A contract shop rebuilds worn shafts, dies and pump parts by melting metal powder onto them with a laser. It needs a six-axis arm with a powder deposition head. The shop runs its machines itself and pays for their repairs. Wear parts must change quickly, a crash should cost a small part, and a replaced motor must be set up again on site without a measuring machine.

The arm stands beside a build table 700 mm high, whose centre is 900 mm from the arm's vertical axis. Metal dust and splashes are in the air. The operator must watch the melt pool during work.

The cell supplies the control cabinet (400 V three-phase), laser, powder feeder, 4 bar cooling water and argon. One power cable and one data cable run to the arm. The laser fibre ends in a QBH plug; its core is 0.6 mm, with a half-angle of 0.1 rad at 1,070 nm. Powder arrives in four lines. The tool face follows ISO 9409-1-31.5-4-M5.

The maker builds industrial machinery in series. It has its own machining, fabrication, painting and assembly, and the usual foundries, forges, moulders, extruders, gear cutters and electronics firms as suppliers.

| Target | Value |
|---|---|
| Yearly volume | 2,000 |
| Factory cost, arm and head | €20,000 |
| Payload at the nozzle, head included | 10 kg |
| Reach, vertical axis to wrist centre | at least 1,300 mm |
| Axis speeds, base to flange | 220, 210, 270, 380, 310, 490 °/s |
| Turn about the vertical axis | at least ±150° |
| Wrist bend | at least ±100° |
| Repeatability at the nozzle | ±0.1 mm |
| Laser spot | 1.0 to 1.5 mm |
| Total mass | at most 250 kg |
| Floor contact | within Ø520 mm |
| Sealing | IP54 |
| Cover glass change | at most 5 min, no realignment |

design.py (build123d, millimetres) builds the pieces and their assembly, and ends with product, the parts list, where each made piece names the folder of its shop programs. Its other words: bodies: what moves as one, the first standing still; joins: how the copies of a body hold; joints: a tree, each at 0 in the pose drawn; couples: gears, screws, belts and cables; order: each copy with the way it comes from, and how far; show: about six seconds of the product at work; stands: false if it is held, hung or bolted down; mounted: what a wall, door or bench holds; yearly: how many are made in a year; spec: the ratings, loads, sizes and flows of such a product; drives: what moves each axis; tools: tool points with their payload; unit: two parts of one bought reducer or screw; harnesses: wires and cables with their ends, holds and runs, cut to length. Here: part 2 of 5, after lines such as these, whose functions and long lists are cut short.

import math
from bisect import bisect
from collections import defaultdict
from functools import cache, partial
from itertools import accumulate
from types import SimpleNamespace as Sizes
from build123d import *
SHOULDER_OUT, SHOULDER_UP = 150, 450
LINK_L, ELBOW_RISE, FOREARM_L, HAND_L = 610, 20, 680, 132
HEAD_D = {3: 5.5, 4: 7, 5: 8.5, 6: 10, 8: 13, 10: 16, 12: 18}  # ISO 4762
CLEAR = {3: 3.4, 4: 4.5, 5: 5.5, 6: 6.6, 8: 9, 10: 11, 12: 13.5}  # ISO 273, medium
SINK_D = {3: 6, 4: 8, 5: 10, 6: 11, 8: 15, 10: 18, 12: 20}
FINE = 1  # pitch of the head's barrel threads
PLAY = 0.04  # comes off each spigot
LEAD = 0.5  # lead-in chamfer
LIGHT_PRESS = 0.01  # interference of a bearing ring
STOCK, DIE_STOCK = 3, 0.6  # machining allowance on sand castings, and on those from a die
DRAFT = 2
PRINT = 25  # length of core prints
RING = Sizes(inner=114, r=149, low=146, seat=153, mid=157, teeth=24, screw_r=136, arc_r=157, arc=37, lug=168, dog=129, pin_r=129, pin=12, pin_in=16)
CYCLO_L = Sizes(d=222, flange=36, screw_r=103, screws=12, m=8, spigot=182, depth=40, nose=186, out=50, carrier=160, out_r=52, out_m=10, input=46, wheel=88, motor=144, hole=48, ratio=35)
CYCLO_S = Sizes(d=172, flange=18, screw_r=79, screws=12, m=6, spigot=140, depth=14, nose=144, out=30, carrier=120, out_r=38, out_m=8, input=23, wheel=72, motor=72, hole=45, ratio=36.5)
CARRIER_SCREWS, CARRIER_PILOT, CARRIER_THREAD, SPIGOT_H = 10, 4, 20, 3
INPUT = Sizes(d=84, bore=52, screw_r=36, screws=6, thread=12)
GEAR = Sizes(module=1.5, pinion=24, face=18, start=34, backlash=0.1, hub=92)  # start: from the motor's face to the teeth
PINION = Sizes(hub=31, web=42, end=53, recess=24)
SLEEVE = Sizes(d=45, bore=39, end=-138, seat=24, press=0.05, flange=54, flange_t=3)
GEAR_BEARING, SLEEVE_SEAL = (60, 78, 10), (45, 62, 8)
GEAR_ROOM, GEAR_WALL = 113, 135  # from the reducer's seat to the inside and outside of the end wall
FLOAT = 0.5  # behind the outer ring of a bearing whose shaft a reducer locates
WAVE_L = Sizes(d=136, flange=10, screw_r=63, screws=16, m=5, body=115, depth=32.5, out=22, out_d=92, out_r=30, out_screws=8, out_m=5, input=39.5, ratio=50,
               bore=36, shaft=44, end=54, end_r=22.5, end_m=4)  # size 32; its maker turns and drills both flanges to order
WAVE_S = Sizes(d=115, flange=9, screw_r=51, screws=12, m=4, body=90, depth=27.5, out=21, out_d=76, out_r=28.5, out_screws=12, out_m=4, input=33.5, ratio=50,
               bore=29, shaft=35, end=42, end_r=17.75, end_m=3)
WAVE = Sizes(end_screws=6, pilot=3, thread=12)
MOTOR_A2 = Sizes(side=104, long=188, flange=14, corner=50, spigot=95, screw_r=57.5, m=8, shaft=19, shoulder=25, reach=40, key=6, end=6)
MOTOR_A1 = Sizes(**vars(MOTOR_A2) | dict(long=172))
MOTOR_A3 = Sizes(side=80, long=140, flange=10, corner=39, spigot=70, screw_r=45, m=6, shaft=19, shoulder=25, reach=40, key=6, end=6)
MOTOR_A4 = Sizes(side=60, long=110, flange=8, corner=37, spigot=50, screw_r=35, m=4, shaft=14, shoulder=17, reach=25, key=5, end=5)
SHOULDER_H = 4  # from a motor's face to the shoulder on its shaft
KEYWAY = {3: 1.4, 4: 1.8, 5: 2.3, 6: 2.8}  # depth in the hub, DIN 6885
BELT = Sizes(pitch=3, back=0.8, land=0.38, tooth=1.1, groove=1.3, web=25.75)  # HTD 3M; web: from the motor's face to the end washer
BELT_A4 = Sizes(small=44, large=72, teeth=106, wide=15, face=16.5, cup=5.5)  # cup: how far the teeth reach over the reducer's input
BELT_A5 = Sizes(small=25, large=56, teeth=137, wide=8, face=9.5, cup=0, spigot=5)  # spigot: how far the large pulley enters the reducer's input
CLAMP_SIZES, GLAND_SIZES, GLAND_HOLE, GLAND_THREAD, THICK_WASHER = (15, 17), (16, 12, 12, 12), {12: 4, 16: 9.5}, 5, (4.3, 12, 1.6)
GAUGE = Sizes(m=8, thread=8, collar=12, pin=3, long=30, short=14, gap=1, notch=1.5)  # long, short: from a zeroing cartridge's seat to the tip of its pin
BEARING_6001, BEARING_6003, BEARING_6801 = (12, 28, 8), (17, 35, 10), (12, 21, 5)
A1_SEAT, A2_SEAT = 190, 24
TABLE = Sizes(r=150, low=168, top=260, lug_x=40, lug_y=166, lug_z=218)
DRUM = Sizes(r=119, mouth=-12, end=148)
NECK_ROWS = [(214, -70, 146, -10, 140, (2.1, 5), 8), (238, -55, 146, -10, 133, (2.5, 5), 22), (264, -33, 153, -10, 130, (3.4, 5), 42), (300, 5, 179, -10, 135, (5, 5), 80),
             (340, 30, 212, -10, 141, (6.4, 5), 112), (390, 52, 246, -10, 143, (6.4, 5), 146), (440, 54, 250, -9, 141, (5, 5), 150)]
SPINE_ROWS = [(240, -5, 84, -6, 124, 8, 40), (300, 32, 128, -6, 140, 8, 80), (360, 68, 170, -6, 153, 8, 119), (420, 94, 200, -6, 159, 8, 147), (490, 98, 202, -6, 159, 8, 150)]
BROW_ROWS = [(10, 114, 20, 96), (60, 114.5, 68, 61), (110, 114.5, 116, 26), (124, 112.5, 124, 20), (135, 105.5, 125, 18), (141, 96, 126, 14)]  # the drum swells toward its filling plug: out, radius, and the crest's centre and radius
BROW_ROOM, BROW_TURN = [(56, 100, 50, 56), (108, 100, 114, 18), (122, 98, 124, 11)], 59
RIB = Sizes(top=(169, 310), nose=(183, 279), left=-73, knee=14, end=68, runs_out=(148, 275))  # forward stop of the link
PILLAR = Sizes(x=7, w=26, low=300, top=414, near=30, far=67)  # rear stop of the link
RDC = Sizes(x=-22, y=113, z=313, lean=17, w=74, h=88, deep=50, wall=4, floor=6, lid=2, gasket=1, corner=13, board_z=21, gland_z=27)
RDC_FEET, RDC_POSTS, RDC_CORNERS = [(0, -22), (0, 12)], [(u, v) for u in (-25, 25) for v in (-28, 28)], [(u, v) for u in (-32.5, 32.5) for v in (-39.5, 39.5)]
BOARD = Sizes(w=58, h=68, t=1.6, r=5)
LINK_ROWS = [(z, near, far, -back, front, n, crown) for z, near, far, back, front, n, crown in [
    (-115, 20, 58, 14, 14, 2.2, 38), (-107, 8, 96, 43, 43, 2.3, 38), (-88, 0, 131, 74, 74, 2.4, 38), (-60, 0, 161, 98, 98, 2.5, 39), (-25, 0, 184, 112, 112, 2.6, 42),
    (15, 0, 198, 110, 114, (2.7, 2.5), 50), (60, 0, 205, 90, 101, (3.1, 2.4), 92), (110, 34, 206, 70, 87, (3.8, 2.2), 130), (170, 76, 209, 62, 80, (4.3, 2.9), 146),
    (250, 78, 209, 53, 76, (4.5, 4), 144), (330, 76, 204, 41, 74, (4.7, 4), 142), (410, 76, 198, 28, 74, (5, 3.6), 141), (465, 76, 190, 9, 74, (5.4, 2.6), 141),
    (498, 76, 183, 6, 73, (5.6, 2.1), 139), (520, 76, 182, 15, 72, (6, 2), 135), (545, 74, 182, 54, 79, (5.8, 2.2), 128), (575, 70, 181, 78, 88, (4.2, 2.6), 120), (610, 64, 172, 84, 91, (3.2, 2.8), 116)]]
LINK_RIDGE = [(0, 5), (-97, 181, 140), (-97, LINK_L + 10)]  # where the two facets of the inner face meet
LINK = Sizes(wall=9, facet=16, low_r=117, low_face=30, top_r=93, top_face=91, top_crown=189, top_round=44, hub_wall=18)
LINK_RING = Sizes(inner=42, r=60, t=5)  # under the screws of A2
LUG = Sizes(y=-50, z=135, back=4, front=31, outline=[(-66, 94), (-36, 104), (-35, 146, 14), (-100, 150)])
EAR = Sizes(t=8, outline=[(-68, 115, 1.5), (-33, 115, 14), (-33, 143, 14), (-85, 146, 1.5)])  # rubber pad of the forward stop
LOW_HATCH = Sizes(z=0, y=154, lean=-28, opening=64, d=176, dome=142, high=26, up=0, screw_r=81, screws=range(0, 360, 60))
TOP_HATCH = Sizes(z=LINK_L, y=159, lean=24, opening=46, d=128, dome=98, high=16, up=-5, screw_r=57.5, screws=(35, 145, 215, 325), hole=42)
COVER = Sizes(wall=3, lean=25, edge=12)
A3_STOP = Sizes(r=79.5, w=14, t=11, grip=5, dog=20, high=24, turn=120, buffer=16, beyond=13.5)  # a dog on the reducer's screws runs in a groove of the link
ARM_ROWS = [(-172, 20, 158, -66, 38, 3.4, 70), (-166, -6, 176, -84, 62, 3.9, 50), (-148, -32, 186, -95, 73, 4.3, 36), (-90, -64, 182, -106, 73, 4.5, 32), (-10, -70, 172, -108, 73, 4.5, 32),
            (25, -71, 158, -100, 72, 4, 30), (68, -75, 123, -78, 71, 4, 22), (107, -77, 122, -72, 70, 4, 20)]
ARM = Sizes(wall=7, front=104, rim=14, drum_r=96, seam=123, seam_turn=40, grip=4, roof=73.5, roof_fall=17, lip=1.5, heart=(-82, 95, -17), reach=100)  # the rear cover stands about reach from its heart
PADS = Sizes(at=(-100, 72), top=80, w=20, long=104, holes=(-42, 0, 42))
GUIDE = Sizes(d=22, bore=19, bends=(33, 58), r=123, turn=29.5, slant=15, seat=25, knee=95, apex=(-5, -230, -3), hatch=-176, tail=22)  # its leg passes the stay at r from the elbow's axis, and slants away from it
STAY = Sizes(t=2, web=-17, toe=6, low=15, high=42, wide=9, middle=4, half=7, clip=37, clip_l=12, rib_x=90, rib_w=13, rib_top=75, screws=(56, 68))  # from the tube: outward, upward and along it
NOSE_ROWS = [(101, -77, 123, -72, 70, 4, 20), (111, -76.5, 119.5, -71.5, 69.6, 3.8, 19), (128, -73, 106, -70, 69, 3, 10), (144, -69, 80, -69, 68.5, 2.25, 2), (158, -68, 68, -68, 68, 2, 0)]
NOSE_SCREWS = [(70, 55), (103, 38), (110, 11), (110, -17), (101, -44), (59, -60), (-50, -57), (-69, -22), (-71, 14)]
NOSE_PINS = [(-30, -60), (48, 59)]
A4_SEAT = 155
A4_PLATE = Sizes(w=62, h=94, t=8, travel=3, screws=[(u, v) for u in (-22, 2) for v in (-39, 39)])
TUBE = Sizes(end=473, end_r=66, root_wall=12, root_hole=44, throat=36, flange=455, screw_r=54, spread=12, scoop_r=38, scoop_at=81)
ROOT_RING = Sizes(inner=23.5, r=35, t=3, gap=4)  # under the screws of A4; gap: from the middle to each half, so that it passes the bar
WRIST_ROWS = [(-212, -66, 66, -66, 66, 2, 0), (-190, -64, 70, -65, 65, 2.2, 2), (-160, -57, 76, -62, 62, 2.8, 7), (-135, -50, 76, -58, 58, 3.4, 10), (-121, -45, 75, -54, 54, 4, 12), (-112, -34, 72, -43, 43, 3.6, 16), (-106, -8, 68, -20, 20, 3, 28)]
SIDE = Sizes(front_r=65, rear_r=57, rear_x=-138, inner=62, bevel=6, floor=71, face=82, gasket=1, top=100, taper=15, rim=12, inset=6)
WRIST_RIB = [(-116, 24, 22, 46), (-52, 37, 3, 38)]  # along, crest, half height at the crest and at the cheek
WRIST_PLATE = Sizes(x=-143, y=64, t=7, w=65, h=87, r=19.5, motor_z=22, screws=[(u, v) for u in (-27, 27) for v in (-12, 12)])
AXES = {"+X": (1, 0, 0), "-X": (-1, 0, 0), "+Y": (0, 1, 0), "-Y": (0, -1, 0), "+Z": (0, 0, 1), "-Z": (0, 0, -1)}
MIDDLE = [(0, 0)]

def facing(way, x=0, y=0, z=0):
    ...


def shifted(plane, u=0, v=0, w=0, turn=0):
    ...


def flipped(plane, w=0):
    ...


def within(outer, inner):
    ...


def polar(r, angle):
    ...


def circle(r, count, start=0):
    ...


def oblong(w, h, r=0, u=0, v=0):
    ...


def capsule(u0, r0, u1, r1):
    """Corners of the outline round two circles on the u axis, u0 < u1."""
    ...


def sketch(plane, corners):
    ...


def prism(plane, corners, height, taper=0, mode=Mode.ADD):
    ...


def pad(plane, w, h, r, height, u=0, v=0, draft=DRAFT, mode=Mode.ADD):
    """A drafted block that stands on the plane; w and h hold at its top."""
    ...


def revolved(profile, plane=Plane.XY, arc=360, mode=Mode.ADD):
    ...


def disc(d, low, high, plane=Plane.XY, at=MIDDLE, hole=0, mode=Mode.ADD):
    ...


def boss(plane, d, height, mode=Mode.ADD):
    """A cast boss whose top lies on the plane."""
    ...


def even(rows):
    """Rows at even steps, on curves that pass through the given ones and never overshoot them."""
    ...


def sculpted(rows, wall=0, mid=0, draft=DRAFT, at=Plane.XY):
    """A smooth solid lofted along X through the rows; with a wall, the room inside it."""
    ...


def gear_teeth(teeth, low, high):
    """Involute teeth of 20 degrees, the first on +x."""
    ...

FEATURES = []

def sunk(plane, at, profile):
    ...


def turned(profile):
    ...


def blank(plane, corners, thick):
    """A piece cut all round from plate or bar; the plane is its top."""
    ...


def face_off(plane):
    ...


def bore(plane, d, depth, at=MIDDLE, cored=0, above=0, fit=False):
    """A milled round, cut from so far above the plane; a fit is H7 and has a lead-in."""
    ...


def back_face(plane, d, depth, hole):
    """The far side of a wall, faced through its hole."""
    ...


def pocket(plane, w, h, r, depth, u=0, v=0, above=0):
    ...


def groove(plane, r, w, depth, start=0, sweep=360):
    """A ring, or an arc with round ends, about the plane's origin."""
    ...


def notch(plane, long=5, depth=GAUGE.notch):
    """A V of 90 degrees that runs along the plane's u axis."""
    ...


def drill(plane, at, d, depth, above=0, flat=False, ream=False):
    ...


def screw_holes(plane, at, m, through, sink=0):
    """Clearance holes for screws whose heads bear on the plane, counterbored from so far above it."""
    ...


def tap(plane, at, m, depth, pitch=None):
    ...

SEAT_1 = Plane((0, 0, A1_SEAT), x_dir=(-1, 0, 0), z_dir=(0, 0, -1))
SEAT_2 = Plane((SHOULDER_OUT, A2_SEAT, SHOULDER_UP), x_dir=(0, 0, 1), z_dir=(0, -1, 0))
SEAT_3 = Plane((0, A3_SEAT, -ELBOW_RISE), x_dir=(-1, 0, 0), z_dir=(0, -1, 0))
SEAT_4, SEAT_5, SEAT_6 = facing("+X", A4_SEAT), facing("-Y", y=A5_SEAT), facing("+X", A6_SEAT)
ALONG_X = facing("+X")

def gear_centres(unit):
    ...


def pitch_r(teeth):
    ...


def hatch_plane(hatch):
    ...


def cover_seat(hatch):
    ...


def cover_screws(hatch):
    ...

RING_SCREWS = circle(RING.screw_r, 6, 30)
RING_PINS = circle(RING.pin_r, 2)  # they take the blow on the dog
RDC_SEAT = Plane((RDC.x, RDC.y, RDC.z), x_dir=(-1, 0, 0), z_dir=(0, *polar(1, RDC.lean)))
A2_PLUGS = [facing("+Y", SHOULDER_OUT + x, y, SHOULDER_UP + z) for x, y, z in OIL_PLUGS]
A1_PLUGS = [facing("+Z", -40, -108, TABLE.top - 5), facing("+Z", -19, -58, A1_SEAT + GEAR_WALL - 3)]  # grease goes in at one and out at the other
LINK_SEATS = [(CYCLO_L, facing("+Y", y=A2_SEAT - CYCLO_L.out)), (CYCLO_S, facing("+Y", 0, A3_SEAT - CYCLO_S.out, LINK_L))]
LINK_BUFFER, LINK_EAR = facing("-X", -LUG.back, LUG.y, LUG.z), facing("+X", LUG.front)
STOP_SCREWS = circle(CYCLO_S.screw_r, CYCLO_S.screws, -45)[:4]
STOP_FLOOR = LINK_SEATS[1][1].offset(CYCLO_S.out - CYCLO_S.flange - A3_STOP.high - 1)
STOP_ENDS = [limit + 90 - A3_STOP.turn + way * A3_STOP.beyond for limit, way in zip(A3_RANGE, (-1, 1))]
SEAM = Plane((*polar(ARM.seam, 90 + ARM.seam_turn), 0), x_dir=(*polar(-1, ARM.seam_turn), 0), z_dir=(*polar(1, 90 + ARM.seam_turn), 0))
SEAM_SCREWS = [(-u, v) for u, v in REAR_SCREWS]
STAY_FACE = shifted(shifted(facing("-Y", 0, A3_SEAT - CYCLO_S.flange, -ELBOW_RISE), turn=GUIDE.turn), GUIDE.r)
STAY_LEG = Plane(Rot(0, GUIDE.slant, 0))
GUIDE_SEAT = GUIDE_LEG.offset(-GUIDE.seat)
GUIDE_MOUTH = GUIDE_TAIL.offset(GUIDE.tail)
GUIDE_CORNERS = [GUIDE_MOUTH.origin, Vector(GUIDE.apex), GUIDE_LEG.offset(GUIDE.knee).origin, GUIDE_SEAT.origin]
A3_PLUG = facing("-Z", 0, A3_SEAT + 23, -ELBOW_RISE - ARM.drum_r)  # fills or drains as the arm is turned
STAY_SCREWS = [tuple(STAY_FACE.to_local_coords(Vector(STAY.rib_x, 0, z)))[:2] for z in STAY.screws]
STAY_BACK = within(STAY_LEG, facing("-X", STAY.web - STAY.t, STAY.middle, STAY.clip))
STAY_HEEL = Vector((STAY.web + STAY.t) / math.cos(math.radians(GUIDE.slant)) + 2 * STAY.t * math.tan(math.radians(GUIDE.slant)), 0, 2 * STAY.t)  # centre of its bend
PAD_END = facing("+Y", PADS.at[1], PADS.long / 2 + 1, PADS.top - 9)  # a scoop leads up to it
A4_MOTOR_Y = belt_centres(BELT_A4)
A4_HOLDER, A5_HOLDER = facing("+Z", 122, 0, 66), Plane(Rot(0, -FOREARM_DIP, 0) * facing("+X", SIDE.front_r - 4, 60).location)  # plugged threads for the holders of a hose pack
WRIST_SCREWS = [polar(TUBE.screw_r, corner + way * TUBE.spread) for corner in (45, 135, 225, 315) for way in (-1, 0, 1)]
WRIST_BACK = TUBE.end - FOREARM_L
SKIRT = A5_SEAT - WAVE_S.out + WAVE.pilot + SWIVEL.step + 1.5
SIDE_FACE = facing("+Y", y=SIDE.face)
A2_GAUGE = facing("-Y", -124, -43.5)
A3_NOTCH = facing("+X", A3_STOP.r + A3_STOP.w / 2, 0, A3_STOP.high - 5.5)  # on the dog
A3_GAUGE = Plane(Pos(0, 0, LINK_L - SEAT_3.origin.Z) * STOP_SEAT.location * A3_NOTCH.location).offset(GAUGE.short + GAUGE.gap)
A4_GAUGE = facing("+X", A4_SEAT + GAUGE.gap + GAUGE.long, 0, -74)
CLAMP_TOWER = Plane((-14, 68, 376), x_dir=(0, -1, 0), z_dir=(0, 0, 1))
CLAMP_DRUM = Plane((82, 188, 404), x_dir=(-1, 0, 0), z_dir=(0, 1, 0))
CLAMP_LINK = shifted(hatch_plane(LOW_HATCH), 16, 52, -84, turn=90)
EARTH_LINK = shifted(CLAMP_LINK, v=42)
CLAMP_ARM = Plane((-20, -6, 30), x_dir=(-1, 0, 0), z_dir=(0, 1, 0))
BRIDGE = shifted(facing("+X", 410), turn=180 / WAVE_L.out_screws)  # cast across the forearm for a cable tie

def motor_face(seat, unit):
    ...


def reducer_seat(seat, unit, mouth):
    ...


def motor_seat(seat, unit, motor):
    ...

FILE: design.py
def centre_gear(unit):
    """The wheel on a reducer's hollow input; z = 0 is the reducer's seat."""
    low, tip, top = GEAR.start - unit.motor, GEAR.module * (unit.wheel + 2) / 2, 3 - unit.input
    pilot = [(INPUT.d / 2, top, LEAD), (INPUT.d / 2, -unit.input), (INPUT.bore / 2, -unit.input)]
    journal, end = (GEAR_BEARING[0] + LIGHT_PRESS) / 2, -GEAR_ROOM - GEAR_BEARING[2]
    with BuildPart() as gear:
        if unit is CYCLO_L:
            turned([(INPUT.bore / 2, end), (journal, end, LEAD), (journal, -GEAR_ROOM), (journal + 3, -GEAR_ROOM), (journal + 3, low), (tip, low, LEAD), (tip, low + GEAR.face, LEAD),
                    (GEAR.hub / 2, low + GEAR.face), (GEAR.hub / 2, top, LEAD), *pilot])
        else:
            turned([(INPUT.bore / 2, low, LEAD), (tip, low, LEAD), (tip, top, LEAD), *pilot])
        screw_holes(facing("-Z", z=-unit.input - gear_grip(unit)), circle(INPUT.screw_r, INPUT.screws), 6, gear_grip(unit), sink=-low - unit.input - gear_grip(unit) + 4)
        gear_teeth(unit.wheel, low, low + GEAR.face)
    return gear.part


def gear_grip(unit):
    return 50 if unit is CYCLO_L else 8


def make_centre_gear():
    return centre_gear(CYCLO_L)


def make_elbow_gear():
    return centre_gear(CYCLO_S)


def keyway(shaft, key):
    out = shaft / 2 + KEYWAY[key]
    prism(Plane.XY, oblong(out, key, 0, out / 2), 100, mode=Mode.SUBTRACT)


def make_pinion():
    """Keyed, and drawn against the shaft's shoulder by an end screw."""
    shaft, tip = MOTOR_A2.shaft / 2, GEAR.module * (GEAR.pinion + 2) / 2
    with BuildPart() as pinion:
        turned([(shaft, SHOULDER_H, LEAD), (PINION.hub / 2, SHOULDER_H, LEAD), (PINION.hub / 2, GEAR.start - 1), (tip, GEAR.start - 1, LEAD), (tip, PINION.end, LEAD),
                (PINION.recess / 2, PINION.end, LEAD), (PINION.recess / 2, PINION.web), (shaft, PINION.web)])
        keyway(MOTOR_A2.shaft, MOTOR_A2.key)
        gear_teeth(GEAR.pinion, GEAR.start - 1, PINION.end)
    return pinion.part


def make_cable_sleeve():
    """The seal's track passes the carrier freely; the seat is pressed in up to the flange."""
    r, seat, out = SLEEVE.d / 2, (CYCLO_L.hole + SLEEVE.press) / 2, CYCLO_L.out
    with BuildPart() as sleeve:
        turned([(SLEEVE.bore / 2, SLEEVE.end, 1), (r, SLEEVE.end, 1), (r, out - SLEEVE.seat), (seat, out - SLEEVE.seat, 1), (seat, out), (SLEEVE.flange / 2, out),
                (SLEEVE.flange / 2, out + SLEEVE.flange_t, LEAD), (SLEEVE.bore / 2, out + SLEEVE.flange_t, 1)])
    return sleeve.part


# ================================================================ column
def rib_section(y):
    """A face that leans back to meet the link's ear, over a cove down to the table; past its knee the rib runs out into the neck."""
    sunk_in, fade = abs(y) * math.tan(math.radians(DRAFT / 2)), max(y - RIB.knee, 0) / (RIB.end - RIB.knee)
    x, z = (a + fade * (b - a) for a, b in zip(RIB.nose, RIB.runs_out))
    top, wall = (x - sunk_in + RIB.top[0] - RIB.nose[0], z - sunk_in + RIB.top[1] - RIB.nose[1]), math.sqrt(TABLE.r ** 2 - y ** 2) - 4 - 12 * fade
    return [(wall - 4, TABLE.lug_z), (wall + 4, z - 26 + 2 * sunk_in, 30), (x - sunk_in + 1, z - 2 + sunk_in, 3), (*top, 3), (top[0] - 26, top[1] - 2, 20), (90, TABLE.top - 8), (90, TABLE.lug_z)]


def brow_section(y, r, crest, crest_r):
    return sketch(shifted(facing("-Y", SHOULDER_OUT, y, SHOULDER_UP), turn=BROW_TURN), capsule(0, r, crest, crest_r))


@cache
def column_outside():
    right, left = Plane((0, 0, 0), x_dir=(0, 0, 1), z_dir=(0, 1, 0)), Plane((0, 0, 0), x_dir=(0, 0, 1), z_dir=(0, -1, 0))  # the two sides of the parting; u is up
    drum = facing("+Y", SHOULDER_OUT, 0, SHOULDER_UP)
    deck, motor_top, centres = A1_SEAT + GEAR_WALL, A1_SEAT + CYCLO_L.motor + STOCK, gear_centres(CYCLO_L)
    with BuildPart() as cast:
        revolved([(0, TABLE.low - 7), (TABLE.r, TABLE.low - 7), (TABLE.r, 186), (TABLE.r - 2, 188), (TABLE.r - 2, TABLE.top - 4, 22), (0, TABLE.top + 2)])
        crowned(shifted(facing("-Z", z=TABLE.low), turn=90), STOCK + 1.5)
        add(sculpted(NECK_ROWS, at=Plane.ZX))
        revolved([(0, DRUM.mouth), (DRUM.r - 0.5, DRUM.mouth, 2), (DRUM.r, 0), (DRUM.r - 3, DRUM.end - 6, 30), (0, DRUM.end + 3)], drum)
        add(sculpted(SPINE_ROWS, at=Plane.ZX))
        revolved([(0, TABLE.top - 10), (88, TABLE.top - 10), (85, deck - 2, 12), (0, deck + 1)])  # gear tower
        pad(facing("+Y", SHOULDER_OUT, DRUM.end - 2, SHOULDER_UP + centres), MOTOR_A2.side + 4, MOTOR_A2.side + 4, 8, A2_SEAT + CYCLO_L.motor + STOCK - DRUM.end + 2)
        pad(facing("+Y", SHOULDER_OUT, 100, SHOULDER_UP + 68), MOTOR_A2.side - 4, 66, 8, DRUM.end - 100)
        revolved([(0, 100), (32, 100), (30, DRUM.end), (0, DRUM.end)], facing("+Y", SHOULDER_OUT, 0, SHOULDER_UP + centres))  # wall round the pinion
        for side, way in ((right, 1), (left, -1)):
            pad(side, motor_top - 230, MOTOR_A1.side + 2, 6, MOTOR_A1.side / 2 + 2, (motor_top + 230) / 2 - 1, -way * centres, draft=1)
            for x in (-TABLE.lug_x, TABLE.lug_x):  # lugs for the transport frame
                pad(side, 36, 20, 3, TABLE.lug_y + 2, TABLE.lug_z, way * x, draft=1)
            pad(side, 11, 44, 3, 150, TABLE.lug_z - 14, way * 64, draft=1)
        loft([sketch(facing("-Y", y=y), rib_section(y)) for y in (RIB.left, 0, RIB.knee, RIB.end)], ruled=True)
        loft([brow_section(*row) for row in even(BROW_ROWS)])
        pad(left.offset(PILLAR.near), PILLAR.top - PILLAR.low, PILLAR.w, 4, PILLAR.far - PILLAR.near, (PILLAR.top + PILLAR.low) / 2, -PILLAR.x)  # stands on the gear tower
        pad(left, 20, 22, 3, STOCK - DRUM.mouth, SHOULDER_UP, -SHOULDER_OUT - A2_GAUGE.origin.X - 3)  # carries the notch of A2
        pad(facing("+Y", SHOULDER_OUT + 46, DRUM.end - 8, SHOULDER_UP - 13), 14, 28, 3, 20)  # lug for a cable holder
        pad(RDC_SEAT.offset(-60), 44, 66, 6, 62, 0, -8)
        boss(CLAMP_TOWER, 18, 70)
        boss(CLAMP_DRUM, 16, 60)
    return cast.part


@cache
def column_rooms():
    spigot, case, centres = CYCLO_L.spigot / 2 - STOCK, CYCLO_L.d / 2 - 2, gear_centres(CYCLO_L)
    with BuildPart() as first:
        revolved([(0, 25 + PRINT), (case, 22 + PRINT), (case, STOCK), (spigot, STOCK), (spigot, -15), (spigot + 6, -15), (spigot + 6, -26), (134, -26, 8), (134, -54, 14), (74, -56, 15), (74, -GEAR_ROOM, 3), (0, -GEAR_ROOM)], SEAT_1)
        disc(54, -GEAR_ROOM, -40, SEAT_1, [(centres, 0)])
        with BuildPart():  # hollow of the neck, clear of the drum and of the bearing's wall
            add(sculpted(NECK_ROWS[:5], 10, mid=10, at=Plane.ZX))
            beyond(facing("+Z", z=364))
            disc(2 * DRUM.r - 2, -20, DRUM.end, facing("+Y", SHOULDER_OUT, 0, SHOULDER_UP), mode=Mode.SUBTRACT)
            disc(GEAR_BEARING[1] + 30, -GEAR_WALL - 4, -GEAR_ROOM, SEAT_1, mode=Mode.SUBTRACT)
    with BuildPart() as second:
        revolved([(0, 36 + PRINT), (case - 2, 36 + PRINT), (case, 24), (case, STOCK), (spigot, STOCK), (spigot, -15), (spigot + 6, -15), (spigot + 6, -26), (109, -26, 6), (107, 8 - GEAR_ROOM, 16), (74, 8 - GEAR_ROOM), (72, -GEAR_ROOM), (0, -GEAR_ROOM)], SEAT_2)
        disc(44, -GEAR_ROOM, -60, SEAT_2, [(centres, 0)])
        loft([brow_section(*row) for row in BROW_ROOM], ruled=True)
    return first.part, second.part


def make_column():
    zero = shifted(A2_GAUGE, SHOULDER_OUT, SHOULDER_UP, -GAUGE.long - GAUGE.gap)
    with BuildPart() as column:
        add(column_outside())
        add(column_rooms(), mode=Mode.SUBTRACT)
        face_off(facing("-Z", z=TABLE.low))
        tap(facing("-Z", z=TABLE.low), RING_SCREWS, 6, 12)
        drill(facing("-Z", z=TABLE.low), RING_PINS, RING.pin, RING.pin_in, ream=True)
        for seat, mouth in ((SEAT_1, A1_SEAT - TABLE.low), (SEAT_2, A2_SEAT - DRUM.mouth)):
            reducer_seat(seat, CYCLO_L, mouth)
            wall = seat.offset(-GEAR_ROOM)
            bore(wall, GEAR_BEARING[1], GEAR_BEARING[2] + FLOAT, fit=True)
            bore(wall.offset(-GEAR_BEARING[2] - FLOAT), GEAR_BEARING[1] - 8, 1 - FLOAT)
            bore(wall.offset(-GEAR_BEARING[2] - 1), SLEEVE_SEAL[1], SLEEVE_SEAL[2], fit=True)
            bore(wall.offset(-GEAR_BEARING[2] - 1 - SLEEVE_SEAL[2]), SLEEVE.d + 3, 6)
        motor_seat(SEAT_1, CYCLO_L, MOTOR_A1)
        motor_seat(SEAT_2, CYCLO_L, MOTOR_A2)
        for face in (*A2_PLUGS, *A1_PLUGS):
            drill(face, MIDDLE, 20, 0, above=10, flat=True)
            tap(face, MIDDLE, 12, 17, 1.5)
        for face in (facing("+Y", 0, TABLE.lug_y, TABLE.lug_z), facing("-Y", 0, -TABLE.lug_y, TABLE.lug_z)):
            for x in (-TABLE.lug_x, TABLE.lug_x):
                pocket(face, 30, 46, 11, 0, x, above=STOCK)
            tap(face, [(-TABLE.lug_x, 0), (TABLE.lug_x, 0)], 10, 18)
        pocket(zero, 40, 36, 11, 0, above=STOCK)
        notch(zero)
        pocket(RDC_SEAT, RDC.w + 6, RDC.h + 12, 11, 0, above=8)
        tap(RDC_SEAT, RDC_FEET, 5, 12)
        tap(CLAMP_TOWER, MIDDLE, 5, 10)
        tap(CLAMP_DRUM, MIDDLE, 5, 10)
    return column.part


RDC_GLANDS = [facing(way, y=y, z=RDC.gland_z).offset(RDC.w / 2 - 1) for way, y in (("-X", 12), ("-X", -17), ("+X", 15), ("+X", -15))]


@cache
def resolver_box_casting():
    rim, high = Plane.XY.offset(RDC.deep + DIE_STOCK), RDC.deep + DIE_STOCK
    outer, inner = high * math.tan(math.radians(0.8)), (high - RDC.floor) * math.tan(math.radians(1.5))
    with BuildPart() as cast:
        loft([sketch(Plane.XY, oblong(RDC.w - 2 * outer, RDC.h - 2 * outer, 4 - outer)), sketch(rim, oblong(RDC.w, RDC.h, 4))], ruled=True)
        loft([sketch(Plane.XY.offset(RDC.floor), resolver_mouth(inner)), sketch(rim, resolver_mouth())], ruled=True, mode=Mode.SUBTRACT)
        fillet([edge for edge in cast.edges() if edge.center().Z < RDC.floor + 1], 1.5)
    return cast.part


def make_resolver_box():
    top = Plane.XY.offset(RDC.deep)
    with BuildPart() as box:
        add(resolver_box_casting())
        face_off(top)
        tap(top, RDC_CORNERS, 3, 8)
        screw_holes(facing("-Z"), [(u, -v) for u, v in RDC_FEET], 5, RDC.floor)
        tap(facing("-Z"), RDC_POSTS, 3, RDC.floor + 1)
        for gland, m in zip(RDC_GLANDS, GLAND_SIZES):
            drill(gland, MIDDLE, m + 6, 0, above=2, flat=True)
            tap(gland, MIDDLE, m, RDC.wall + 3, 1.5)
    return box.part


def make_resolver_lid():
    with BuildPart() as lid:
        blank(Plane.XY.offset(RDC.lid), oblong(RDC.w, RDC.h, 4), RDC.lid)
        screw_holes(Plane.XY.offset(RDC.lid), RDC_CORNERS, 3, RDC.lid)
    return lid.part


def resolver_mouth(inset=0):
    return oblong(RDC.w - 2 * (RDC.wall + inset), RDC.h - 2 * (RDC.wall + inset), RDC.corner - inset)


def make_resolver_gasket():
    top = Plane.XY.offset(RDC.gasket)
    with BuildPart() as gasket:
        blank(top, oblong(RDC.w, RDC.h, 4), RDC.gasket)
        prism(Plane.XY, resolver_mouth(), RDC.gasket, mode=Mode.SUBTRACT)
        screw_holes(top, RDC_CORNERS, 3, RDC.gasket)
    return gasket.part


def make_resolver_board():
    with BuildPart() as board:
        prism(Plane.XY, oblong(BOARD.w, BOARD.h, BOARD.r), BOARD.t)
        disc(3.2, 0, BOARD.t, at=RDC_POSTS, mode=Mode.SUBTRACT)
    return board.part


# ================================================================ link
UP_THE_LINK = Plane((0, 0, 0), x_dir=(0, 0, 1), z_dir=(1, 0, 0))


def beyond(plane, w=0, size=600, mode=Mode.SUBTRACT):
    prism(plane.offset(w), oblong(size, size), 300, mode=mode)


def crowned(plane, w, size=600):
    """Takes off what lies beyond a face that the parting crosses along its v axis, and leaves it drafted both ways."""
    fall = size / 2 * math.tan(math.radians(1))
    prism(Plane(plane.from_local_coords((0, size / 2, w)), x_dir=plane.x_dir, z_dir=-plane.y_dir), [(-size / 2, -fall), (0, 0), (size / 2, -fall), (size / 2, 200), (-size / 2, 200)], size, mode=Mode.SUBTRACT)


def link_facets(wall=0):
    """Takes off what lies beyond the two facets of the inner face, which fall away from its ridge."""
    ridge = [(y - wall, *rest) for y, *rest in LINK_RIDGE]
    for angle in (-LINK.facet, 180 + LINK.facet):
        extrude(sketch(ALONG_X, [*ridge, (60, ridge[-1][1]), (60, ridge[0][1])]), amount=140, dir=(*polar(1, angle), 0), mode=Mode.SUBTRACT)


def link_hub(unit, r, face):
    """The side of a hub that looks at its reducer, as a turned profile."""
    boss_r = unit.carrier / 2 + 9
    return [(0, CARRIER_PILOT + 5), (boss_r, CARRIER_PILOT + 5), (boss_r, face + 2), (r, face - 1.5, 2)]


@cache
def link_outside():
    (_, low), (_, top) = LINK_SEATS
    ring, crown = -LINK.low_face - low.origin.Y, -LINK.top_crown - top.origin.Y
    with BuildPart() as shoulder:
        revolved([*link_hub(CYCLO_L, LINK.low_r, ring), (LINK.low_r, ring - 13, 4), (LINK.low_r - 30, ring - 40), (0, ring - 40)], low)
        crowned(low, CARRIER_PILOT + STOCK + 0.5)
    with BuildPart() as head:
        revolved([*link_hub(CYCLO_S, LINK.top_r, -LINK.top_face - top.origin.Y), (LINK.top_r, crown, LINK.top_round), (0, crown)], shifted(top, turn=90))
        beyond(hatch_plane(TOP_HATCH), STOCK + 2)
        fillet(head.faces().filter_by(hatch_plane(TOP_HATCH)).edges(), 16)
        crowned(top, CARRIER_PILOT + STOCK + 0.5)
    with BuildPart() as cast:
        add(sculpted(LINK_ROWS, at=UP_THE_LINK))
        link_facets()
        beyond(facing("+Y", y=-LINK.low_face - 8))
        add([shoulder.part, head.part])
        for hatch in (LOW_HATCH, TOP_HATCH):
            crowned(hatch_plane(hatch), STOCK + 1)
        prism(ALONG_X, LUG.outline, LUG.front, DRAFT)  # lug between the ear and the buffer
        prism(facing("-X"), [(y, -z, *r) for y, z, *r in LUG.outline], LUG.back + 2, DRAFT)
        pad(facing("-X", A2_GAUGE.origin.X + 19, A2_GAUGE.origin.Y + 4.5), 14, 20, 3, 26.5)  # ears for the zeroing cartridges
        with BuildPart():
            pad(facing("+X", 0, A3_GAUGE.origin.Y, A3_GAUGE.origin.Z + 8), 15, 28, 3, A3_GAUGE.origin.X + 8, draft=1)
            beyond(A3_GAUGE, 2)
            beyond(Plane(A3_GAUGE.origin, z_dir=A3_GAUGE.z_dir.cross(Vector(0, 1, 0))), 7)
    return cast.part


@cache
def link_room():
    with BuildPart() as room:
        add(sculpted(LINK_ROWS[2:], LINK.wall, mid=LINK.wall, at=UP_THE_LINK))
        link_facets(LINK.wall + 2)
        r, deep = A3_STOP.r - 6, LINK.top_crown - LINK.top_face - 14
        revolved([(0, 0), (r, 0), (r, -deep, 30), (0, -deep)], LINK_SEATS[1][1])  # hollow of the head
        beyond(facing("+Z", z=LINK_L + 42))
        for (unit, seat), hatch, r in zip(LINK_SEATS, (LOW_HATCH, TOP_HATCH), (LINK.low_r, LINK.top_r)):
            beyond(seat, -LINK.hub_wall - STOCK, 2 * r + 20)
            beyond(hatch_plane(hatch), -14)
        for (unit, seat), hatch in zip(LINK_SEATS, (LOW_HATCH, TOP_HATCH)):
            hole, far = unit.out_r - 11 - STOCK, -hatch.y - seat.origin.Y - 60
            revolved([(0, PRINT + 2), (hole, PRINT), (hole, -LINK.hub_wall - STOCK), (hatch.opening, -LINK.hub_wall - STOCK), (hatch.opening, far), (0, far - 3)], seat)
        for seat in (CLAMP_LINK, EARTH_LINK):
            boss(seat, 18, 70, Mode.SUBTRACT)
    return room.part


def make_link_arm():
    with BuildPart() as link:
        add(link_outside())
        add(link_room(), mode=Mode.SUBTRACT)
        for unit, seat in LINK_SEATS:
            face, hole = seat.offset(CARRIER_PILOT), 2 * unit.out_r - 22
            bore(face, unit.carrier + 22, 0, cored=hole - 2 * STOCK, above=5)
            bore(face, unit.carrier, CARRIER_PILOT, cored=hole - 2 * STOCK, fit=True)
            bore(seat, hole, LINK.hub_wall + STOCK + 1, cored=hole - 2 * STOCK)
            back_face(seat, 2 * unit.out_r + HEAD_D[unit.out_m] + 2, LINK.hub_wall, hole)
            screw_holes(seat, circle(unit.out_r, CARRIER_SCREWS), unit.out_m, LINK.hub_wall)
        for hatch in (LOW_HATCH, TOP_HATCH):
            face_off(hatch_plane(hatch))
            tap(cover_seat(hatch), cover_screws(hatch), 4, 10.2)
        bore(LINK_BUFFER, 32, 0, above=20)
        tap(LINK_BUFFER, MIDDLE, 8, 12)
        for seat in (CLAMP_LINK, EARTH_LINK):
            tap(seat, MIDDLE, 5, 10)
        groove(LINK_SEATS[1][1].offset(CARRIER_PILOT), A3_STOP.r, A3_STOP.buffer + 2, CARRIER_PILOT + 0.5)
        groove(STOP_FLOOR.offset(12.5), A3_STOP.r, A3_STOP.buffer, 12.5, STOP_ENDS[0], STOP_ENDS[1] - STOP_ENDS[0])
        tap(STOP_FLOOR, [polar(A3_STOP.r, end) for end in STOP_ENDS], 4, 7.5)
        gauge_ear(A2_GAUGE, 13, "-X")
        pocket(Plane(A3_GAUGE.origin, x_dir=A3_GAUGE.z_dir, z_dir=AXES["+Y"]).offset(8), 18, 40, 9, 17, 9)  # the cutter's side faces the seat of the cartridge
        tap(A3_GAUGE, MIDDLE, GAUGE.m, 16, FINE)
        pocket(facing("+X", LINK.low_r - 4.5, -LINK.low_face - 8), 36, 16, 8, 0, above=6)  # sight mark of A2
    return link.part


def make_link_ring():
    """Hardened; it spreads the load of the screws on the aluminium."""
    with BuildPart() as ring:
        turned([(LINK_RING.inner, 0), (LINK_RING.r, 0), (LINK_RING.r, LINK_RING.t), (LINK_RING.inner, LINK_RING.t)])
        screw_holes(Plane.XY.offset(LINK_RING.t), circle(CYCLO_L.out_r, CARRIER_SCREWS), CYCLO_L.out_m, LINK_RING.t)
    return ring.part


def make_stop_ear():
    with BuildPart() as ear:
        blank(Plane.XY.offset(EAR.t), EAR.outline, EAR.t)
    return ear.part


def gauge_seat(face, sink, through):
    drill(face, MIDDLE, GAUGE.collar + 2, 0, above=sink, flat=True)
    tap(face, MIDDLE, GAUGE.m, through, FINE)


def gauge_ear(face, thick, outward):
    """A seat on an ear: tapped from the joint's side, and faced from behind."""
    front = flipped(face, -thick)
    tap(front, MIDDLE, GAUGE.m, thick + 3, FINE)
    back_face(Plane(front.origin + Vector(AXES[outward]) * 23.5, x_dir=front.x_dir, z_dir=front.z_dir), 60, thick, 0)


def holder_seat(face):
    drill(face, MIDDLE, 16, 0, above=7, flat=True)
    tap(face, MIDDLE, 6, 10.5)


def cover_dome(hatch, inset=0):
    """Foot, shoulder and crown of a cover's dome, so far under its outside."""
    lean, high = math.radians(COVER.lean), hatch.high - inset
    foot = hatch.dome / 2 - inset * math.tan(math.pi / 4 - lean / 2)
    return [(foot, COVER.wall - inset, 2 + inset), (foot - (hatch.high - COVER.wall) * math.tan(lean), high, COVER.edge - inset), (0, high)]


def hatch_cover(hatch):
    revolved([(hatch.d / 2, 0), (hatch.d / 2, COVER.wall, 1), *cover_dome(hatch), *cover_dome(hatch, COVER.wall)[::-1]])
    disc(CLEAR[4], 0, COVER.wall, at=cover_screws(hatch), mode=Mode.SUBTRACT)


def make_shoulder_cover():
    with BuildPart() as cover:
        hatch_cover(LOW_HATCH)
    return cover.part


def make_elbow_cover():  # one of two halves, which come off round the cable guide
    r, high = TOP_HATCH.hole / 2, TOP_HATCH.high
    with BuildPart() as cover:
        hatch_cover(TOP_HATCH)
        revolved([(0, 0), (r - 0.5, 0), (r, high), (0, high)], mode=Mode.SUBTRACT)
        beyond(Plane((0.1, 0, 0), z_dir=(-1, 0, math.tan(math.radians(1)))))
    return cover.part


# ================================================================ elbow housing
@cache
def arm_skin():
    return sculpted(ARM_ROWS, mid=-ELBOW_RISE)


@cache
def arm_outside():
    mouth = CYCLO_S.flange
    with BuildPart() as cast:
        add(arm_skin())
        crowned(shifted(SEAM, 0, -ELBOW_RISE, turn=90), STOCK + 1)
        crowned(shifted(facing("+X", ARM.front), 0, -ELBOW_RISE, turn=90), STOCK - 0.2)
        revolved([(0, mouth + 5), (ARM.drum_r - 2, mouth + 2), (ARM.drum_r, -4), (ARM.drum_r - 1, -30, 20), (60, -70), (0, -70)], SEAT_3)
        for x in PADS.at:
            pad(Plane.XY.offset(30), PADS.w, PADS.long, 5, PADS.top - 28, x, draft=4)
        pad(Plane.XY.offset(-ELBOW_RISE), STAY.rib_w, 36, 2, STAY.rib_top + ELBOW_RISE, STAY.rib_x, STAY_FACE.origin.Y + 15.5, draft=1)  # rib for the stay
    return cast.part


@cache
def arm_rooms():
    spigot, centres = CYCLO_S.spigot / 2 - STOCK, gear_centres(CYCLO_S)
    chamber = GEAR.start - CYCLO_S.motor - 3
    with BuildPart() as gears:
        revolved([(0, 24 + PRINT), (CYCLO_S.d / 2 - 2, 21 + PRINT), (CYCLO_S.d / 2 - 2, STOCK), (spigot, STOCK), (spigot, chamber, 3), (0, chamber)], SEAT_3)
        disc(46, chamber, -16, SEAT_3, [(centres, 0)])
        disc(36, -CYCLO_S.motor - STOCK, chamber, SEAT_3, [(centres, 0)])
    with BuildPart() as room:
        add(sculpted(ARM_ROWS[2:], ARM.wall, mid=-ELBOW_RISE))
        beyond(SEAM, -ARM.rim)
        beyond(facing("+X", ARM.front), -ARM.rim)
        prism(SEAM.offset(-ARM.rim - 10), oblong(190, 134, 40, 0, -18), ARM.rim + 10 + PRINT)
        prism(facing("+X", ARM.front - ARM.rim - 20), [(-42, -50, 25), (82, -51, 6), (105, -30, 6), (105, 30, 6), (80, 50, 6), (-42, 50, 25)], ARM.rim + 20 + PRINT)
        revolved([(0, 30), (CYCLO_S.screw_r + 14, 30), (CYCLO_S.screw_r + 14, -20), (spigot + 8, -22), (spigot + 8, chamber - 7, 8), (0, chamber - 7)], SEAT_3, mode=Mode.SUBTRACT)  # gear case
        pad(motor_face(SEAT_3, CYCLO_S).offset(-90), MOTOR_A3.side + 2, MOTOR_A3.side + 2, 8, 90 + STOCK, draft=1, mode=Mode.SUBTRACT)
        boss(CLAMP_ARM, 14, 40, Mode.SUBTRACT)
        boss(A3_PLUG, 22, 48, Mode.SUBTRACT)  # wall round the filling hole
        disc(PADS.w + 16, -8, 70, PAD_END, mode=Mode.SUBTRACT)
    return gears.part, room.part


def guide_seat():
    """Half lies in the elbow housing and half in the A4 housing."""
    bore(GUIDE_SEAT, GUIDE.d + 0.2, 0, above=GUIDE.seat + 3)
    bore(GUIDE_SEAT, GUIDE.bore, 28)


def make_elbow_housing():
    with BuildPart() as housing:
        add(arm_outside())
        add(arm_rooms(), mode=Mode.SUBTRACT)
        face_off(SEAT_3.offset(CYCLO_S.flange))
        reducer_seat(SEAT_3, CYCLO_S, CYCLO_S.flange)
        guide_seat()
        drill(A3_PLUG, MIDDLE, 9, 32)
        tap(A3_PLUG, MIDDLE, 10, 20, 1)
        tap(STAY_FACE, STAY_SCREWS, 4, 11.2)
        face_off(facing("+X", ARM.front))
        tap(facing("+X", ARM.front), NOSE_SCREWS, 5, 12)
        drill(facing("+X", ARM.front), NOSE_PINS, 6, 8, ream=True)
        face_off(SEAM)
        tap(SEAM, SEAM_SCREWS, 5, 9.5)
        motor_seat(SEAT_3, CYCLO_S, MOTOR_A3)
        drill(PAD_END, MIDDLE, PADS.w + 4, 0, above=52, flat=True)
        tap(CLAMP_ARM, MIDDLE, 5, 10)
        face_off(facing("+Z", z=PADS.top))
        tap(facing("+Z", z=PADS.top), [(x, y) for x in PADS.at for y in PADS.holes], 5, 7)
    return housing.part


def make_rear_cover():
    """Drawn on its seam. A lip, set back from the skin, leaves a shadow line there."""
    shoulder, heart, flare = Plane.XY.offset(ARM.lip), SEAM.to_local_coords(Vector(ARM.heart)), 100 * math.tan(math.radians(0.6))
    roof = Plane(Pos(0, ARM.roof) * Rot(ARM.roof_fall - 90, 0, 0))
    well = lambda r, floor, corner: [(0, floor), (r, floor, corner), (r + flare, floor + 100), (0, floor + 100)]
    with BuildPart() as skin:
        add(SEAM.location.inverse() * arm_skin())
        beyond(roof)
        fillet(skin.faces().filter_by(roof).edges(), 5)
    under = lambda depth: scale(skin.part, 1 - depth / ARM.reach, about=heart, mode=Mode.PRIVATE)
    with BuildPart() as hollow:
        add(under(COVER.wall))
        sunk(Plane.XY, SEAM_SCREWS, well(SINK_D[5] / 2 + 2, -1, 0))
    with BuildPart() as inner:
        add(under(1))
        add(hollow.part, mode=Mode.SUBTRACT)
        beyond(shoulder, mode=Mode.INTERSECT)
    with BuildPart() as cover:
        add(skin.part)
        add(hollow.part, mode=Mode.SUBTRACT)
        beyond(shoulder, mode=Mode.INTERSECT)
        extrude(inner.faces().filter_by(Plane.XY), amount=ARM.lip, dir=(0, 0, -1))
        sunk(Plane.XY, SEAM_SCREWS, well(SINK_D[5] / 2, ARM.grip, 0.5))
        sunk(Plane.XY, SEAM_SCREWS, [(0, 0), (CLEAR[5] / 2 + 0.05, 0), (CLEAR[5] / 2, ARM.lip), (CLEAR[5] / 2 + 0.05, ARM.grip), (0, ARM.grip)])
    return cover.part


@cache
def a3_stop_casting():
    inner, outer = A3_STOP.r - A3_STOP.w / 2, A3_STOP.r + A3_STOP.w / 2
    edge = lambda r: [((r - 7.5) / math.sqrt(2), -(r + 7.5) / math.sqrt(2), 4), (r * math.sqrt(2), 0, r), ((r - 7.5) / math.sqrt(2), (r + 7.5) / math.sqrt(2), 4)]
    with BuildPart() as cast:
        prism(Plane.XY.offset(-DIE_STOCK), edge(outer) + edge(inner)[::-1], A3_STOP.high + DIE_STOCK)
        for way in (-1, 1):
            prism(ALONG_X, oblong(80, 40, 1, way * (A3_STOP.dog / 2 + 40), A3_STOP.t + 20), outer + 1, mode=Mode.SUBTRACT)
    return cast.part


def make_a3_stop_block():
    with BuildPart() as block:
        add(a3_stop_casting())
        face_off(facing("-Z"))
        screw_holes(Plane.XY.offset(A3_STOP.grip), STOP_SCREWS, CYCLO_S.m, A3_STOP.grip, sink=A3_STOP.t - A3_STOP.grip)
        notch(shifted(A3_NOTCH, turn=90))
    return block.part


@cache
def guide_path():
    """From the elbow axis, round the link's hub and into the housing."""
    with BuildLine() as way:
        FilletPolyline(GUIDE_CORNERS, radius=GUIDE.bends)
    return way.wire()


def make_cable_guide():
    path = guide_path()
    with BuildPart() as guide:
        with BuildSketch(GUIDE_MOUTH):
            Circle(GUIDE.d / 2)
            Circle(GUIDE.bore / 2, mode=Mode.SUBTRACT)
        sweep(path=path)
    return guide.part


def stay_outline():
    """The corners of the foot (outward, upward) and of the web (upward, along the tube), each from one end of the bend to the other."""
    end, root, under, over = STAY.clip + STAY.half, STAY_LEG.to_local_coords(STAY_HEEL).Z, STAY.middle - STAY.half, STAY.middle + STAY.half
    return ([(STAY_HEEL.X, STAY.low, 0), (STAY.toe, STAY.low, 4), (STAY.toe, STAY.high, 4), (STAY_HEEL.X, STAY.high, 0)],
            [(STAY.high, root, 0), (STAY.high, STAY.wide, 3), (over, STAY.wide, 5), (over, end, 4), (under, end, 4), (under, root + STAY.t, 4), (STAY.low, root + STAY.t, 1), (STAY.low, root, 0)])


def make_guide_stay():
    (foot, web), t = stay_outline(), STAY.t
    with BuildPart() as stay:
        prism(Plane.XY, foot, t)
        revolved([(t, STAY.low), (2 * t, STAY.low), (2 * t, STAY.high), (t, STAY.high)], Plane(STAY_HEEL, x_dir=(0, 0, -1), z_dir=(0, 1, 0)), 90 + GUIDE.slant)
        prism(within(STAY_LEG, facing("+X", STAY.web - t)), web, t)
        disc(CLEAR[4], 0, t, at=STAY_SCREWS, mode=Mode.SUBTRACT)
        disc(CLEAR[4], -t, 0, STAY_BACK, mode=Mode.SUBTRACT)
    return stay.part


@cache
def a4_housing_outside():
    with BuildPart() as cast:
        add(sculpted(NOSE_ROWS, mid=0, draft=0))
        pad(ALONG_X.offset(NOSE_ROWS[0][0]), 18, 14, 3, NOSE_ROWS[-1][0] - NOSE_ROWS[0][0], 0, A4_GAUGE.origin.Z + 3, draft=1)  # carries the notch of A4
        revolved([(0, 90), (WAVE_L.body / 2 - 5, 90), (WAVE_L.body / 2 - 2, 170), (0, 170)], ALONG_X, mode=Mode.SUBTRACT)
    return cast.part

def make_a4_housing():
    back, heads, sink = facing("-X", ARM.front), facing("+X", ARM.front + 10), A4_SEAT - ARM.front - 10
    with BuildPart() as housing:
        add(a4_housing_outside())
        face_off(back)
        pocket(back, 80, 58, 26, 20, A4_MOTOR_Y - 14)  # belt room
        bore(back.offset(-20), 30, 6.5, [(A4_MOTOR_Y, 0)])
        drill(back, [(u, -v) for u, v in NOSE_PINS], 6 + PLAY, 9, ream=True)
        tap(shifted(back, A4_MOTOR_Y), A4_PLATE.screws, 4, 10)
        face_off(SEAT_4)
        bore(SEAT_4, WAVE_L.body, A4_SEAT - ARM.front + 1, cored=WAVE_L.body - 10, fit=True)
        tap(SEAT_4, circle(WAVE_L.screw_r, WAVE_L.screws, 180 / WAVE_L.screws), WAVE_L.m, 12)
        screw_holes(heads, NOSE_SCREWS[:-3], 5, 10, sink=sink)
        for u, v in NOSE_SCREWS[-3:]:  # these three pockets are open to the side
            bore(heads, 15, 0, [polar(math.hypot(u, v) + 2.5, math.degrees(math.atan2(v, u)))], above=sink)
        screw_holes(heads, NOSE_SCREWS[-3:], 5, 10)
        notch(shifted(A4_GAUGE, w=-GAUGE.long - GAUGE.gap, turn=90))
        holder_seat(A4_HOLDER)
        guide_seat()
    return housing.part


def motor_slots(top, motor, at, thick, travel=3):
    """The motor slides along u to tension its belt."""
    pocket(top, motor.spigot + 0.4 + travel, motor.spigot + 0.4, motor.spigot / 2 + 0.2, thick + 0.5, *at)
    for u, v in circle(motor.screw_r, 4, 45):
        pocket(top, SINK_D[motor.m] + travel, SINK_D[motor.m], SINK_D[motor.m] / 2, motor.m, at[0] + u, at[1] + v)
        pocket(top.offset(-motor.m), CLEAR[motor.m] + travel, CLEAR[motor.m], CLEAR[motor.m] / 2, thick - motor.m + 0.5, at[0] + u, at[1] + v)


def make_a4_motor_plate():  # slides on its slots to tension the belt
    top = Plane.XY.offset(A4_PLATE.t)
    w, h = A4_PLATE.w / 2, A4_PLATE.h / 2
    with BuildPart() as plate:
        blank(top, [(-w, -h, 4), (8, -h, 4), (w, -28, 4), (w, 28, 4), (8, h, 4), (-w, h, 4)], A4_PLATE.t)
        bore(top, MOTOR_A4.spigot, A4_PLATE.t + 0.5, fit=True)
        screw_holes(top.offset(-MOTOR_A4.m), circle(MOTOR_A4.screw_r, 4, 45), MOTOR_A4.m, A4_PLATE.t - MOTOR_A4.m, sink=MOTOR_A4.m)
        for u, v in A4_PLATE.screws:
            pocket(top, CLEAR[4] + A4_PLATE.travel, CLEAR[4], CLEAR[4] / 2, A4_PLATE.t + 0.5, u, v)
    return plate.part


def pulley_grooves(teeth, low, face):
    floor = pitch_r(teeth) - BELT.land - BELT.groove
    sides = [Plane.XY.offset(low + face), facing("-Z", z=low)][:1 + (face > 10)]  # a wide pulley is cut from both
    FEATURES.extend(Sizes(kind="grooves", plane=side, count=teeth, floor=floor, d=2, depth=face / len(sides)) for side in sides)
    with BuildSketch(Plane.XY.offset(low)) as grooves:
        with PolarLocations(floor + 2.5, teeth):
            SlotOverall(5, 2)
    extrude(grooves.sketch, amount=face, dir=(0, 0, 1), mode=Mode.SUBTRACT)


def pulley_grip(unit):
    return 9 - unit.end_m


def make_a4_pulley():  # a cup on the reducer's input end, which lies at z = 0
    r, rim, low, top = WAVE_L.bore / 2 - 0.5, pitch_r(BELT_A4.large) - BELT.land, -BELT_A4.cup, BELT_A4.face - BELT_A4.cup
    grip = pulley_grip(WAVE_L)
    with BuildPart() as pulley:
        turned([(WAVE_L.end / 2, 0), (WAVE_L.end / 2, low, LEAD), (rim, low), (rim, top), (r, top), (r, 0, 0.3)])
        screw_holes(Plane.XY.offset(grip), circle(WAVE_L.end_r, WAVE.end_screws), WAVE_L.end_m, grip, sink=top - grip)
        pulley_grooves(BELT_A4.large, low, BELT_A4.face)
    return pulley.part


def make_a5_pulley():  # spigoted into the reducer's input end, which lies at z = 0; the 6801 stands on the spigot's back
    r, spigot, rim, top = (BEARING_6801[1] - LIGHT_PRESS) / 2, (WAVE_S.bore - PLAY) / 2, pitch_r(BELT_A5.large) - BELT.land, BELT_A5.face
    grip = pulley_grip(WAVE_S)
    with BuildPart() as pulley:
        turned([(r - 1, -BELT_A5.spigot, 0.3), (spigot, -BELT_A5.spigot, LEAD), (spigot, 0), (rim, 0), (rim, top), (r, top, LEAD), (r, 0), (r - 1, 0)])
        screw_holes(Plane.XY.offset(grip), circle(WAVE_S.end_r, WAVE.end_screws), WAVE_S.end_m, grip, sink=top - grip)
        pulley_grooves(BELT_A5.large, 0, top)
    return pulley.part


def make_forearm_sleeve():
    r, end = WAVE_L.bore / 2 - 1.5, BELT_A4.cup - WAVE_L.out - WAVE_L.input - BELT_A4.face - 4
    with BuildPart() as sleeve:
        turned([(r - 2, end, 1), (r, end, LEAD), (r, 0), (24.8, 0), (24.8, 3), (r - 2, 3, 1)])
    return sleeve.part


# ================================================================ forearm
TUBE_ROOT = A4_SEAT + WAVE_L.out - WAVE.pilot


@cache
def forearm_outside():
    with BuildPart() as cast:
        revolved([(0, TUBE_ROOT - 5), (62, TUBE_ROOT - 5), (62, 183), (60, 186), (55, 425, 150), (TUBE.end_r, 465, 12), (TUBE.end_r, TUBE.end - 2), (TUBE.end_r - 1.5, TUBE.end - 0.5),
                  (TUBE.end_r - 1.5, TUBE.end + 5), (0, TUBE.end + 5)], ALONG_X)
        for end in (facing("-X", TUBE_ROOT), facing("+X", TUBE.end)):
            crowned(shifted(end, turn=90), STOCK + 0.5)
        for corner in (45, 135, 225, 315):  # scoops for the wrist's screws
            revolved([(0, 372), (TUBE.scoop_r - 22, 378), (TUBE.scoop_r, 416, 40), (TUBE.scoop_r, TUBE.flange - 2), (0, TUBE.flange)], shifted(ALONG_X, *polar(TUBE.scoop_at, corner), turn=corner), mode=Mode.SUBTRACT)
        for turn in (0, 90):  # zero marks
            revolved([(0, TUBE_ROOT + 1), (8, TUBE_ROOT + 2), (8, 208, 7), (0, 209)], shifted(ALONG_X, *polar(57, turn), turn=turn + 180))
        pad(facing("-Z", A4_GAUGE.origin.X - 5, 0, -50), 14, 20, 3, -A4_GAUGE.origin.Z - 42.5)  # ear for the zeroing cartridge
    return cast.part


@cache
def forearm_room():
    hole, wall = TUBE.root_hole / 2 - 2, TUBE_ROOT + WAVE.pilot + TUBE.root_wall + STOCK
    with BuildPart() as room:
        revolved([(0, TUBE_ROOT - PRINT - 11), (hole, TUBE_ROOT - PRINT - 10), (hole, wall), (53, wall, 6), (49, 385, 20), (TUBE.throat, 425, 20), (TUBE.throat, TUBE.end + PRINT + 10), (0, TUBE.end + PRINT + 12)], ALONG_X)
        prism(BRIDGE.offset(-5), oblong(120, 6), 10, mode=Mode.SUBTRACT)
        prism(BRIDGE, oblong(10, 6), 61, mode=Mode.SUBTRACT)
    return room.part


def make_forearm():
    root, end = facing("-X", TUBE_ROOT), facing("+X", TUBE.end)
    with BuildPart() as tube:
        add(forearm_outside())
        add(forearm_room(), mode=Mode.SUBTRACT)
        face_off(root)
        bore(root, WAVE_L.out_d, WAVE.pilot, cored=TUBE.root_hole - 4, fit=True)
        seat = root.offset(-WAVE.pilot)
        bore(seat, 50, 3, cored=TUBE.root_hole - 4)
        bore(seat, TUBE.root_hole, TUBE.root_wall + STOCK + 1, cored=TUBE.root_hole - 4)
        back_face(seat, 2 * WAVE_L.out_r + 11, TUBE.root_wall, TUBE.root_hole)
        screw_holes(seat, circle(WAVE_L.out_r, WAVE_L.out_screws), WAVE_L.out_m, TUBE.root_wall)
        gauge_ear(A4_GAUGE, A4_GAUGE.origin.X - TUBE_ROOT, "-Z")
        face_off(end)
        screw_holes(end, WRIST_SCREWS, 6, TUBE.end - TUBE.flange + 2)
        drill(end, circle(TUBE.screw_r, 2, 90), 6 + PLAY, 9, ream=True)
        for u, v in circle(TUBE.scoop_at, 4, 45):
            back_face(shifted(end, u, v), 2 * TUBE.scoop_r - 1, TUBE.end - TUBE.flange, 0)
    return tube.part


def make_forearm_half_ring():
    """Hardened; it goes in from the wrist's end, beside the bar."""
    with BuildPart() as half:
        turned([(ROOT_RING.inner, 0), (ROOT_RING.r, 0), (ROOT_RING.r, ROOT_RING.t), (ROOT_RING.inner, ROOT_RING.t)])
        face_off(facing("-Y", y=ROOT_RING.gap))
        screw_holes(Plane.XY.offset(ROOT_RING.t), circle(WAVE_L.out_r, WAVE_L.out_screws, 180 / WAVE_L.out_screws)[:WAVE_L.out_screws // 2], WAVE_L.out_m, ROOT_RING.t)
    return half.part


# ================================================================ wrist
def side_outline(inset=0):
    return capsule(SIDE.rear_x, SIDE.rear_r - inset, 0, SIDE.front_r - inset)


@cache
def wrist_outside():
    with BuildPart() as cast:
        prism(facing("+Y", y=SIDE.inner - 2), side_outline(), SIDE.face + STOCK + 3 - SIDE.inner)
        chamfer(cast.faces().sort_by(Axis.Y)[0].edges(), SIDE.bevel + 2)  # the hand passes the cheek's inner edge at both ends of A5
        crowned(shifted(facing("-Y", y=SIDE.inner), turn=90), 1)
        crowned(shifted(SIDE_FACE, turn=90), STOCK)
        disc(2 * SIDE.front_r - 1, SKIRT - 2 * STOCK, SIDE.inner + SIDE.bevel + 1, facing("+Y"))
        crowned(shifted(facing("-Y", y=SKIRT), turn=90), STOCK)
        loft([sketch(ALONG_X.offset(x), [(SIDE.inner + 2, -foot), (SIDE.inner + 2, foot), (crest + 1, half, 4), (crest, 0), (crest + 1, -half, 4)]) for x, crest, half, foot in WRIST_RIB], ruled=True)
        with BuildPart():
            add(sculpted(WRIST_ROWS))
            crowned(shifted(facing("-X", WRIST_BACK), turn=90), STOCK + 1)
            crowned(shifted(facing("+X", WRIST_ROWS[-1][0]), turn=90), -0.2)
    return cast.part


@cache
def wrist_rooms():
    with BuildPart() as motors:
        prism(facing("+Y", WRIST_PLATE.x, -36), oblong(47, 90, 10), 90)
        chamfer(motors.faces().sort_by(Axis.Y)[0].edges(), 4)  # follows the rounded outside
        prism(facing("+Y", WRIST_PLATE.x, 50), oblong(38, 80, 6), SIDE.face + PRINT - 50)
        revolved([(0, WRIST_BACK - PRINT - 2), (TUBE.throat + 4, WRIST_BACK - PRINT), (TUBE.throat + 4, WRIST_BACK + 16), (54, WRIST_BACK + 22, 6), (48, WRIST_PLATE.x + 8, 12), (0, WRIST_PLATE.x + 8)], ALONG_X)
    with BuildPart() as barrel:
        revolved([(0, 3), (WAVE_S.body / 2 - STOCK, 5), (WAVE_S.body / 2 - STOCK, SIDE.face + PRINT), (0, SIDE.face + PRINT + 2)], facing("+Y"))
    return motors.part, barrel.part
